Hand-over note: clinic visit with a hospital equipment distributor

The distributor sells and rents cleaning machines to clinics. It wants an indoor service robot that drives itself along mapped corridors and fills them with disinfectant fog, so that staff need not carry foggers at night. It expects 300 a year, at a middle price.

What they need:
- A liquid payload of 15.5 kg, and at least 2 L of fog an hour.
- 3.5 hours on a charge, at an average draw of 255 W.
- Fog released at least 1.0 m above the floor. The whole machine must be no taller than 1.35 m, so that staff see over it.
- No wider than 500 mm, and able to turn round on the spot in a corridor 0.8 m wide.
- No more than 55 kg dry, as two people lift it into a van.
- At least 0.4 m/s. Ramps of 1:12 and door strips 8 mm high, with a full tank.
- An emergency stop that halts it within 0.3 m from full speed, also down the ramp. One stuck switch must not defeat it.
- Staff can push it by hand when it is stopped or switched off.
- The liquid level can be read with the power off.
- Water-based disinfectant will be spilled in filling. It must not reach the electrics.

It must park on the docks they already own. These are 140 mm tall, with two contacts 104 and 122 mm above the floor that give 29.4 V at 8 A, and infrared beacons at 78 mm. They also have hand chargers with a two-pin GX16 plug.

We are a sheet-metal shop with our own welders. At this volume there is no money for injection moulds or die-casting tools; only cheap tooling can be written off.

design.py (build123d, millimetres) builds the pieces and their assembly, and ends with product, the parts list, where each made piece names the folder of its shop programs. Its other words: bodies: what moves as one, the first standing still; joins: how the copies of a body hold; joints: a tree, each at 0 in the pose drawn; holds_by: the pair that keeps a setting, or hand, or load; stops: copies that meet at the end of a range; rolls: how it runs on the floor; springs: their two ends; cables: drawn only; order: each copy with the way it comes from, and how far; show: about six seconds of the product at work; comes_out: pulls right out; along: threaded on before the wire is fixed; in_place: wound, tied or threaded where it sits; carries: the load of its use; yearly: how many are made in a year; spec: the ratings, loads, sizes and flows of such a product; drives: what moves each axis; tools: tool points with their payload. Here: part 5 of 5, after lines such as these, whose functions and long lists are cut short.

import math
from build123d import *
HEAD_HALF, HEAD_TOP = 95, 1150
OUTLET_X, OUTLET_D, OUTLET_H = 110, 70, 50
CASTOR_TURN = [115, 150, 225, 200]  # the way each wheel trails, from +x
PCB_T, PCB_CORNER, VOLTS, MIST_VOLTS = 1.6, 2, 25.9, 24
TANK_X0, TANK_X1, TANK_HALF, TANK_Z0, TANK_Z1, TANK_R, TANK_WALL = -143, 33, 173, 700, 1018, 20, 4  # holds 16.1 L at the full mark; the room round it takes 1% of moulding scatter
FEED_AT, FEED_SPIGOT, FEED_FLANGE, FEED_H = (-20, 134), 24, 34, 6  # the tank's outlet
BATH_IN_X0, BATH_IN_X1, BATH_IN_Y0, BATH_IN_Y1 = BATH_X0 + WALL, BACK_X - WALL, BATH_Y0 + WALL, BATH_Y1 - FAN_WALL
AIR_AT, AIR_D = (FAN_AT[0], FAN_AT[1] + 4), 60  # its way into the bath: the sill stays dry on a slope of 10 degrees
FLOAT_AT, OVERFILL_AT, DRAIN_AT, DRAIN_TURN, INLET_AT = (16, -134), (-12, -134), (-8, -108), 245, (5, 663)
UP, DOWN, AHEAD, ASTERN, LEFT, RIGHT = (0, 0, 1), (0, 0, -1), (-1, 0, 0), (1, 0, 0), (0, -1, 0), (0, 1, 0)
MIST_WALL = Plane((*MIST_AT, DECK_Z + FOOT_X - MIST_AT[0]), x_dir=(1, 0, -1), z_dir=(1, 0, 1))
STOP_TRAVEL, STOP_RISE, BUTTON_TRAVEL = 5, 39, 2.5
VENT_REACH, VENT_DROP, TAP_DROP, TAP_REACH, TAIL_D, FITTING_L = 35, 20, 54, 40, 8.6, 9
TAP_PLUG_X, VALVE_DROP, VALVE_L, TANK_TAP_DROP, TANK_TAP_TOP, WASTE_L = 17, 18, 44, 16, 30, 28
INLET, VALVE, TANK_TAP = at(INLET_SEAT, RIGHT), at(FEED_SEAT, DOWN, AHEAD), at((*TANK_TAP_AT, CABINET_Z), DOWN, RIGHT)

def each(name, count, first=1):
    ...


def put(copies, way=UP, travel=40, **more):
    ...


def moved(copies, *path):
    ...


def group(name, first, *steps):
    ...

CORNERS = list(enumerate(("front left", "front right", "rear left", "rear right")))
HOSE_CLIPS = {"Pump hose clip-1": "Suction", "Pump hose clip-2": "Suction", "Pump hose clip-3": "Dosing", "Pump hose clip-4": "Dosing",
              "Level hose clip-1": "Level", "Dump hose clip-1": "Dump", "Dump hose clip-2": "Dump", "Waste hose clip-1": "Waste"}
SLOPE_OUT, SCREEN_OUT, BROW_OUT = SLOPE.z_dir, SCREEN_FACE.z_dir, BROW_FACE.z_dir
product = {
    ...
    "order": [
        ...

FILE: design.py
        group("column", "Foot plate-1", put("Left side-1", LEFT), put("@deck", RIGHT), put("@column front", RIGHT), put("@column back", ASTERN, 160), put("Right side-1", RIGHT, 100), put("@crown", UP, 90),
              put("Depth camera-1", AHEAD), put("Deck grommet-1"),
              put(["Release button body-1", "Release button cap-1"], RIGHT, 50), moved("Release button nut-1", (0, -100, 0), (-80, 0, 0)),
              put(["Release button body-2", "Release button cap-2"], LEFT, 50), moved("Release button nut-2", (0, 100, 0), (-80, 0, 0))),
        put("@column"),
        put(each("Column screw", 6), UP, 160),
        put(each("Nose screw", 2), AHEAD),
        moved("Mist board-1", SLOPE_OUT * 15, MIST_WALL.x_dir * 25, SLOPE_OUT * 130),  # through the hatch
        put(each("Mist board screw", 4), SLOPE_OUT, 130),
        group("elbow", "Duct elbow-1", put("Riser O-ring-1"), put("Duct flange-1", AHEAD)),
        put("@elbow", AHEAD, 120),
        put(each("Duct screw", 4) + ["Column seal-1"], AHEAD),
        put("Antenna-1", ASTERN),
        *[group(f"cover lug {k}", f"Cover lug-{k}", put(f"Cover nut-{k}", ASTERN)) for k in range(1, 6)],
        group("cabinet back", "Cabinet back-1", put(each("Bath nut", 4), ASTERN), put(each("Tank boss", 4), AHEAD)),
        group("tray", "Drip tray-1", put("Tray grommet-1")),
        group("cabinet", "Cabinet wrap-1", put(each("Filler nut", 4), DOWN), put("Tank shelf-1", AHEAD, 160), *[put(f"@cover lug {k}", AHEAD) for k in range(1, 6)], put("@cabinet back", ASTERN),
              put("Cabinet grommet-1", ASTERN), put("Shelf grommet-1"), put(each("Tank pad", 2), AHEAD, 160), moved("@tray", (0, 0, 4), (-180, 0, 0)),
              put("Waste seal-1"), moved("Tray waste-1", (0, 0, 50), (-180, 0, 0)), put("Waste nut-1", DOWN),
              put(["Tank tap body-1", "Tank tap plug-1"], DOWN), put("Tank tap seal-1"), put("Tank tap nut-1")),
        put("@cabinet", AHEAD, 60),
        put(each("Hanger screw", 4), AHEAD, 180),
        put(each("Tank screw", 4), ASTERN, 110),
        group("bath back", "Bath back-1", put("Mist socket-1", AHEAD)),
        group("bath", "Bath floor-1",
              put("Bath baffle-1"), put("Bath vent end-1", LEFT), put("Bath fan end-1", RIGHT), put("@bath back", ASTERN), put("Bath front-1", AHEAD),
              put("Socket O-ring-1", ASTERN), put(each("Fan insert", 4) + ["Tail seal-1"], RIGHT), put("Hose tail-1", RIGHT), put("Elbow seal-1", LEFT), put("Hose elbow-1", LEFT),
              put(each("Atomiser seal", 4), DOWN), put(each("Atomiser", 4), DOWN), put(each("Atomiser nut", 4), UP, 150),
              put([*each("Level switch seal", 2), "Standpipe seal-1"], UP, 150), put(["Bath level switch-1", "Overfill switch-1", "Standpipe-1"], UP, 180), put(each("Level switch nut", 2), DOWN),
              put(each("Bath door insert", 6), AHEAD), put("Door gasket-1", AHEAD), put("Bath door-1", AHEAD), put(each("Thumb screw", 6), AHEAD),
              put(["Fan frame-1", "Fan rotor-1"], RIGHT), put("Fan filter-1", RIGHT), put(each("Fan screw", 4), RIGHT, 50),
              put("Bath gasket-1"), put(each("Lid spacer", 8)), put("Bath lid-1"), put(each("Lid screw", 8))),
        put("@bath", AHEAD, 180),
        put(each("Bath screw", 4), AHEAD, 180),
        {"group": "drain tap", "steps": [{"put": ["Drain tap body-1", "Drain tap plug-1"]}, put("Tap seal-1")]},
        moved("@drain tap", (0, 0, -60), (0, -120, 0)),
        group("tank", "Tank-1", put(["Tank grommet-1", "Gauge neck-1"]), put("Tank outlet-1", DOWN),
              put("Valve seal-1", DOWN), put(["Tank valve body-1", "Tank valve plug-1"], DOWN), put("Gauge seal-1"), put("Tank gauge-1", UP, 340)),
        put("@tank", AHEAD, 180),
        put("Bar spacer-1", AHEAD),
        moved("Tank bar-1", (0, 0, 8), (-40, 0, 0)),
        put("Bar screw-1", AHEAD),
        put("Filler gasket-1"),
        put("Filler neck-1", UP, 50),
        put(each("Filler screw", 4)),
        group("pump", "Pump bracket-1", put(each("Pump nut", 2), ASTERN, 60), put(each("Pump bracket nut", 2), LEFT, 70), put("Dosing pump-1", AHEAD, 60), put(each("Pump screw", 2), AHEAD)),
        put("@pump", AHEAD, 110),
        put(each("Pump bracket screw", 2), RIGHT),
        *[{"put": [f"{hose} hose-1"], "in_place": "threaded"} for hose in ("Dump", "Suction", "Dosing", "Level", "Waste")],  # bent into place and pushed on their tails
        *[{"put": [clip], "in_place": "opened"} for clip in HOSE_CLIPS],  # slid on the hose beforehand, and opened with pliers
        put("Strainer-1", UP, 80),
        put("Filler cap-1"),
        put(each("Cover spacer", 4), AHEAD),
        group("cover", "Front cover-1", put(["Cover seal-1", "Sight pane-1"], ASTERN)),
        put("@cover", AHEAD, 50),
        put(each("Cover screw", 4), AHEAD),
        group("head floor", "Head floor-1", put(each("Head floor nut", 2), -BROW_OUT, 12), put("Speaker-1"), put(each("Speaker screw", 2), DOWN)),
        put("@head floor"),
        put(each("Head floor screw", 4) + ["Head grommet-1"]),
        group("riser", "Offset block-1", put("Riser-1", DOWN)),
        put("@riser", UP, 420),
        put(each("Offset block screw", 2), UP, 90),
        group("head", "Head wrap-1", put(each("Head lip nut", 2), UP, 10), put("Head side-1", LEFT), put("Head side-2", RIGHT), put("Screen gasket-1", SCREEN_OUT), put("Touch screen-1", SCREEN_OUT),
              put(each("Screen clamp", 2), -SCREEN_OUT, 140), put(each("Screen clamp screw", 4), -SCREEN_OUT, 140)),
        put("@head", UP, 80),
        put(each("Head screw", 2), DOWN),
        put(each("Head screw", 2, 3), BROW_OUT),
        group("outlet", "Mist outlet-1", put("Outlet O-ring-1", DOWN)),
        put("@outlet", UP, 80),
        put("Panel gasket-1", SLOPE_OUT),
        group("panel", "Service panel-1", put(each("Panel stiffener", 2), -SLOPE_OUT), put("Panel pull-1", SLOPE_OUT)),
        put("@panel", SLOPE_OUT),
        put(each("Panel screw", 4), SLOPE_OUT),
        put("Battery-1", AHEAD, 160),  # last, so that the robot is built dead
        group("door", "Battery door-1", put(["Battery pad-1", "Battery gasket-1"], ASTERN)),
        put("@door", AHEAD),
        put(each("Door screw", 4), AHEAD),
    ],
    "show": [
        {"move": {"power button": BUTTON_TRAVEL}, "seconds": 0.4},
        {"move": {"roll": 100, "lidar": 720, "fan": 1440, **{f"{corner} swivel": (180 - CASTOR_TURN[k]) % 360 - 180 for k, corner in CORNERS}}, "seconds": 1.2},
        {"move": {"roll": 700, "lidar": 2160, "fan": 4320, **{f"{corner} roller": 900 for k, corner in CORNERS}}, "seconds": 2.2, "steady": True},
        {"move": {"roll": 800, "lidar": 2520, "fan": 5040, "left suspension": 10, "right suspension": 10, **{f"{corner} roller": 1050 for k, corner in CORNERS}}, "seconds": 0.5, "steady": True},
        {"move": {"roll": 900, "lidar": 2880, "fan": 5760, "left suspension": 0, "right suspension": 0, **{f"{corner} roller": 1200 for k, corner in CORNERS}}, "seconds": 0.5, "steady": True},
        {"move": {"roll": 1100, "lidar": 3600, "fan": 7200, **{f"{corner} roller": 1500 for k, corner in CORNERS}}, "seconds": 1.2},
    ],
    "spec": {
        "size": [None, None, HEAD_TOP + OUTLET_H],
        "grams": 46000,
        "volts": VOLTS, "watts": 255, "run_hours": 3.5,
        "flows": [
            {"of": "air", "bar": 0.001, "in": [AIR_AT[0], BATH_IN_Y1 - 5, AIR_AT[1]], "out": [OUTLET_X, 0, HEAD_TOP + OUTLET_H - 5], "bore": 30},
            {"of": "water", "bar": 0.05, "in": [*FEED_AT, TANK_Z0 + 2], "out": [INLET_AT[0], BATH_IN_Y1 + 4, INLET_AT[1]], "open": {"tank valve": 0}, "shut": {"tank valve": 90}, "bore": 2.5},
            {"of": "water", "bar": 0.05, "in": [*FEED_AT, TANK_Z0 + 2], "out": (TANK_TAP * Pos(TAP_REACH - 3, 0, TANK_TAP_DROP)).position, "open": {"tank tap": 90}, "shut": {"tank tap": 0}, "bore": 5},
        ],
    },
}
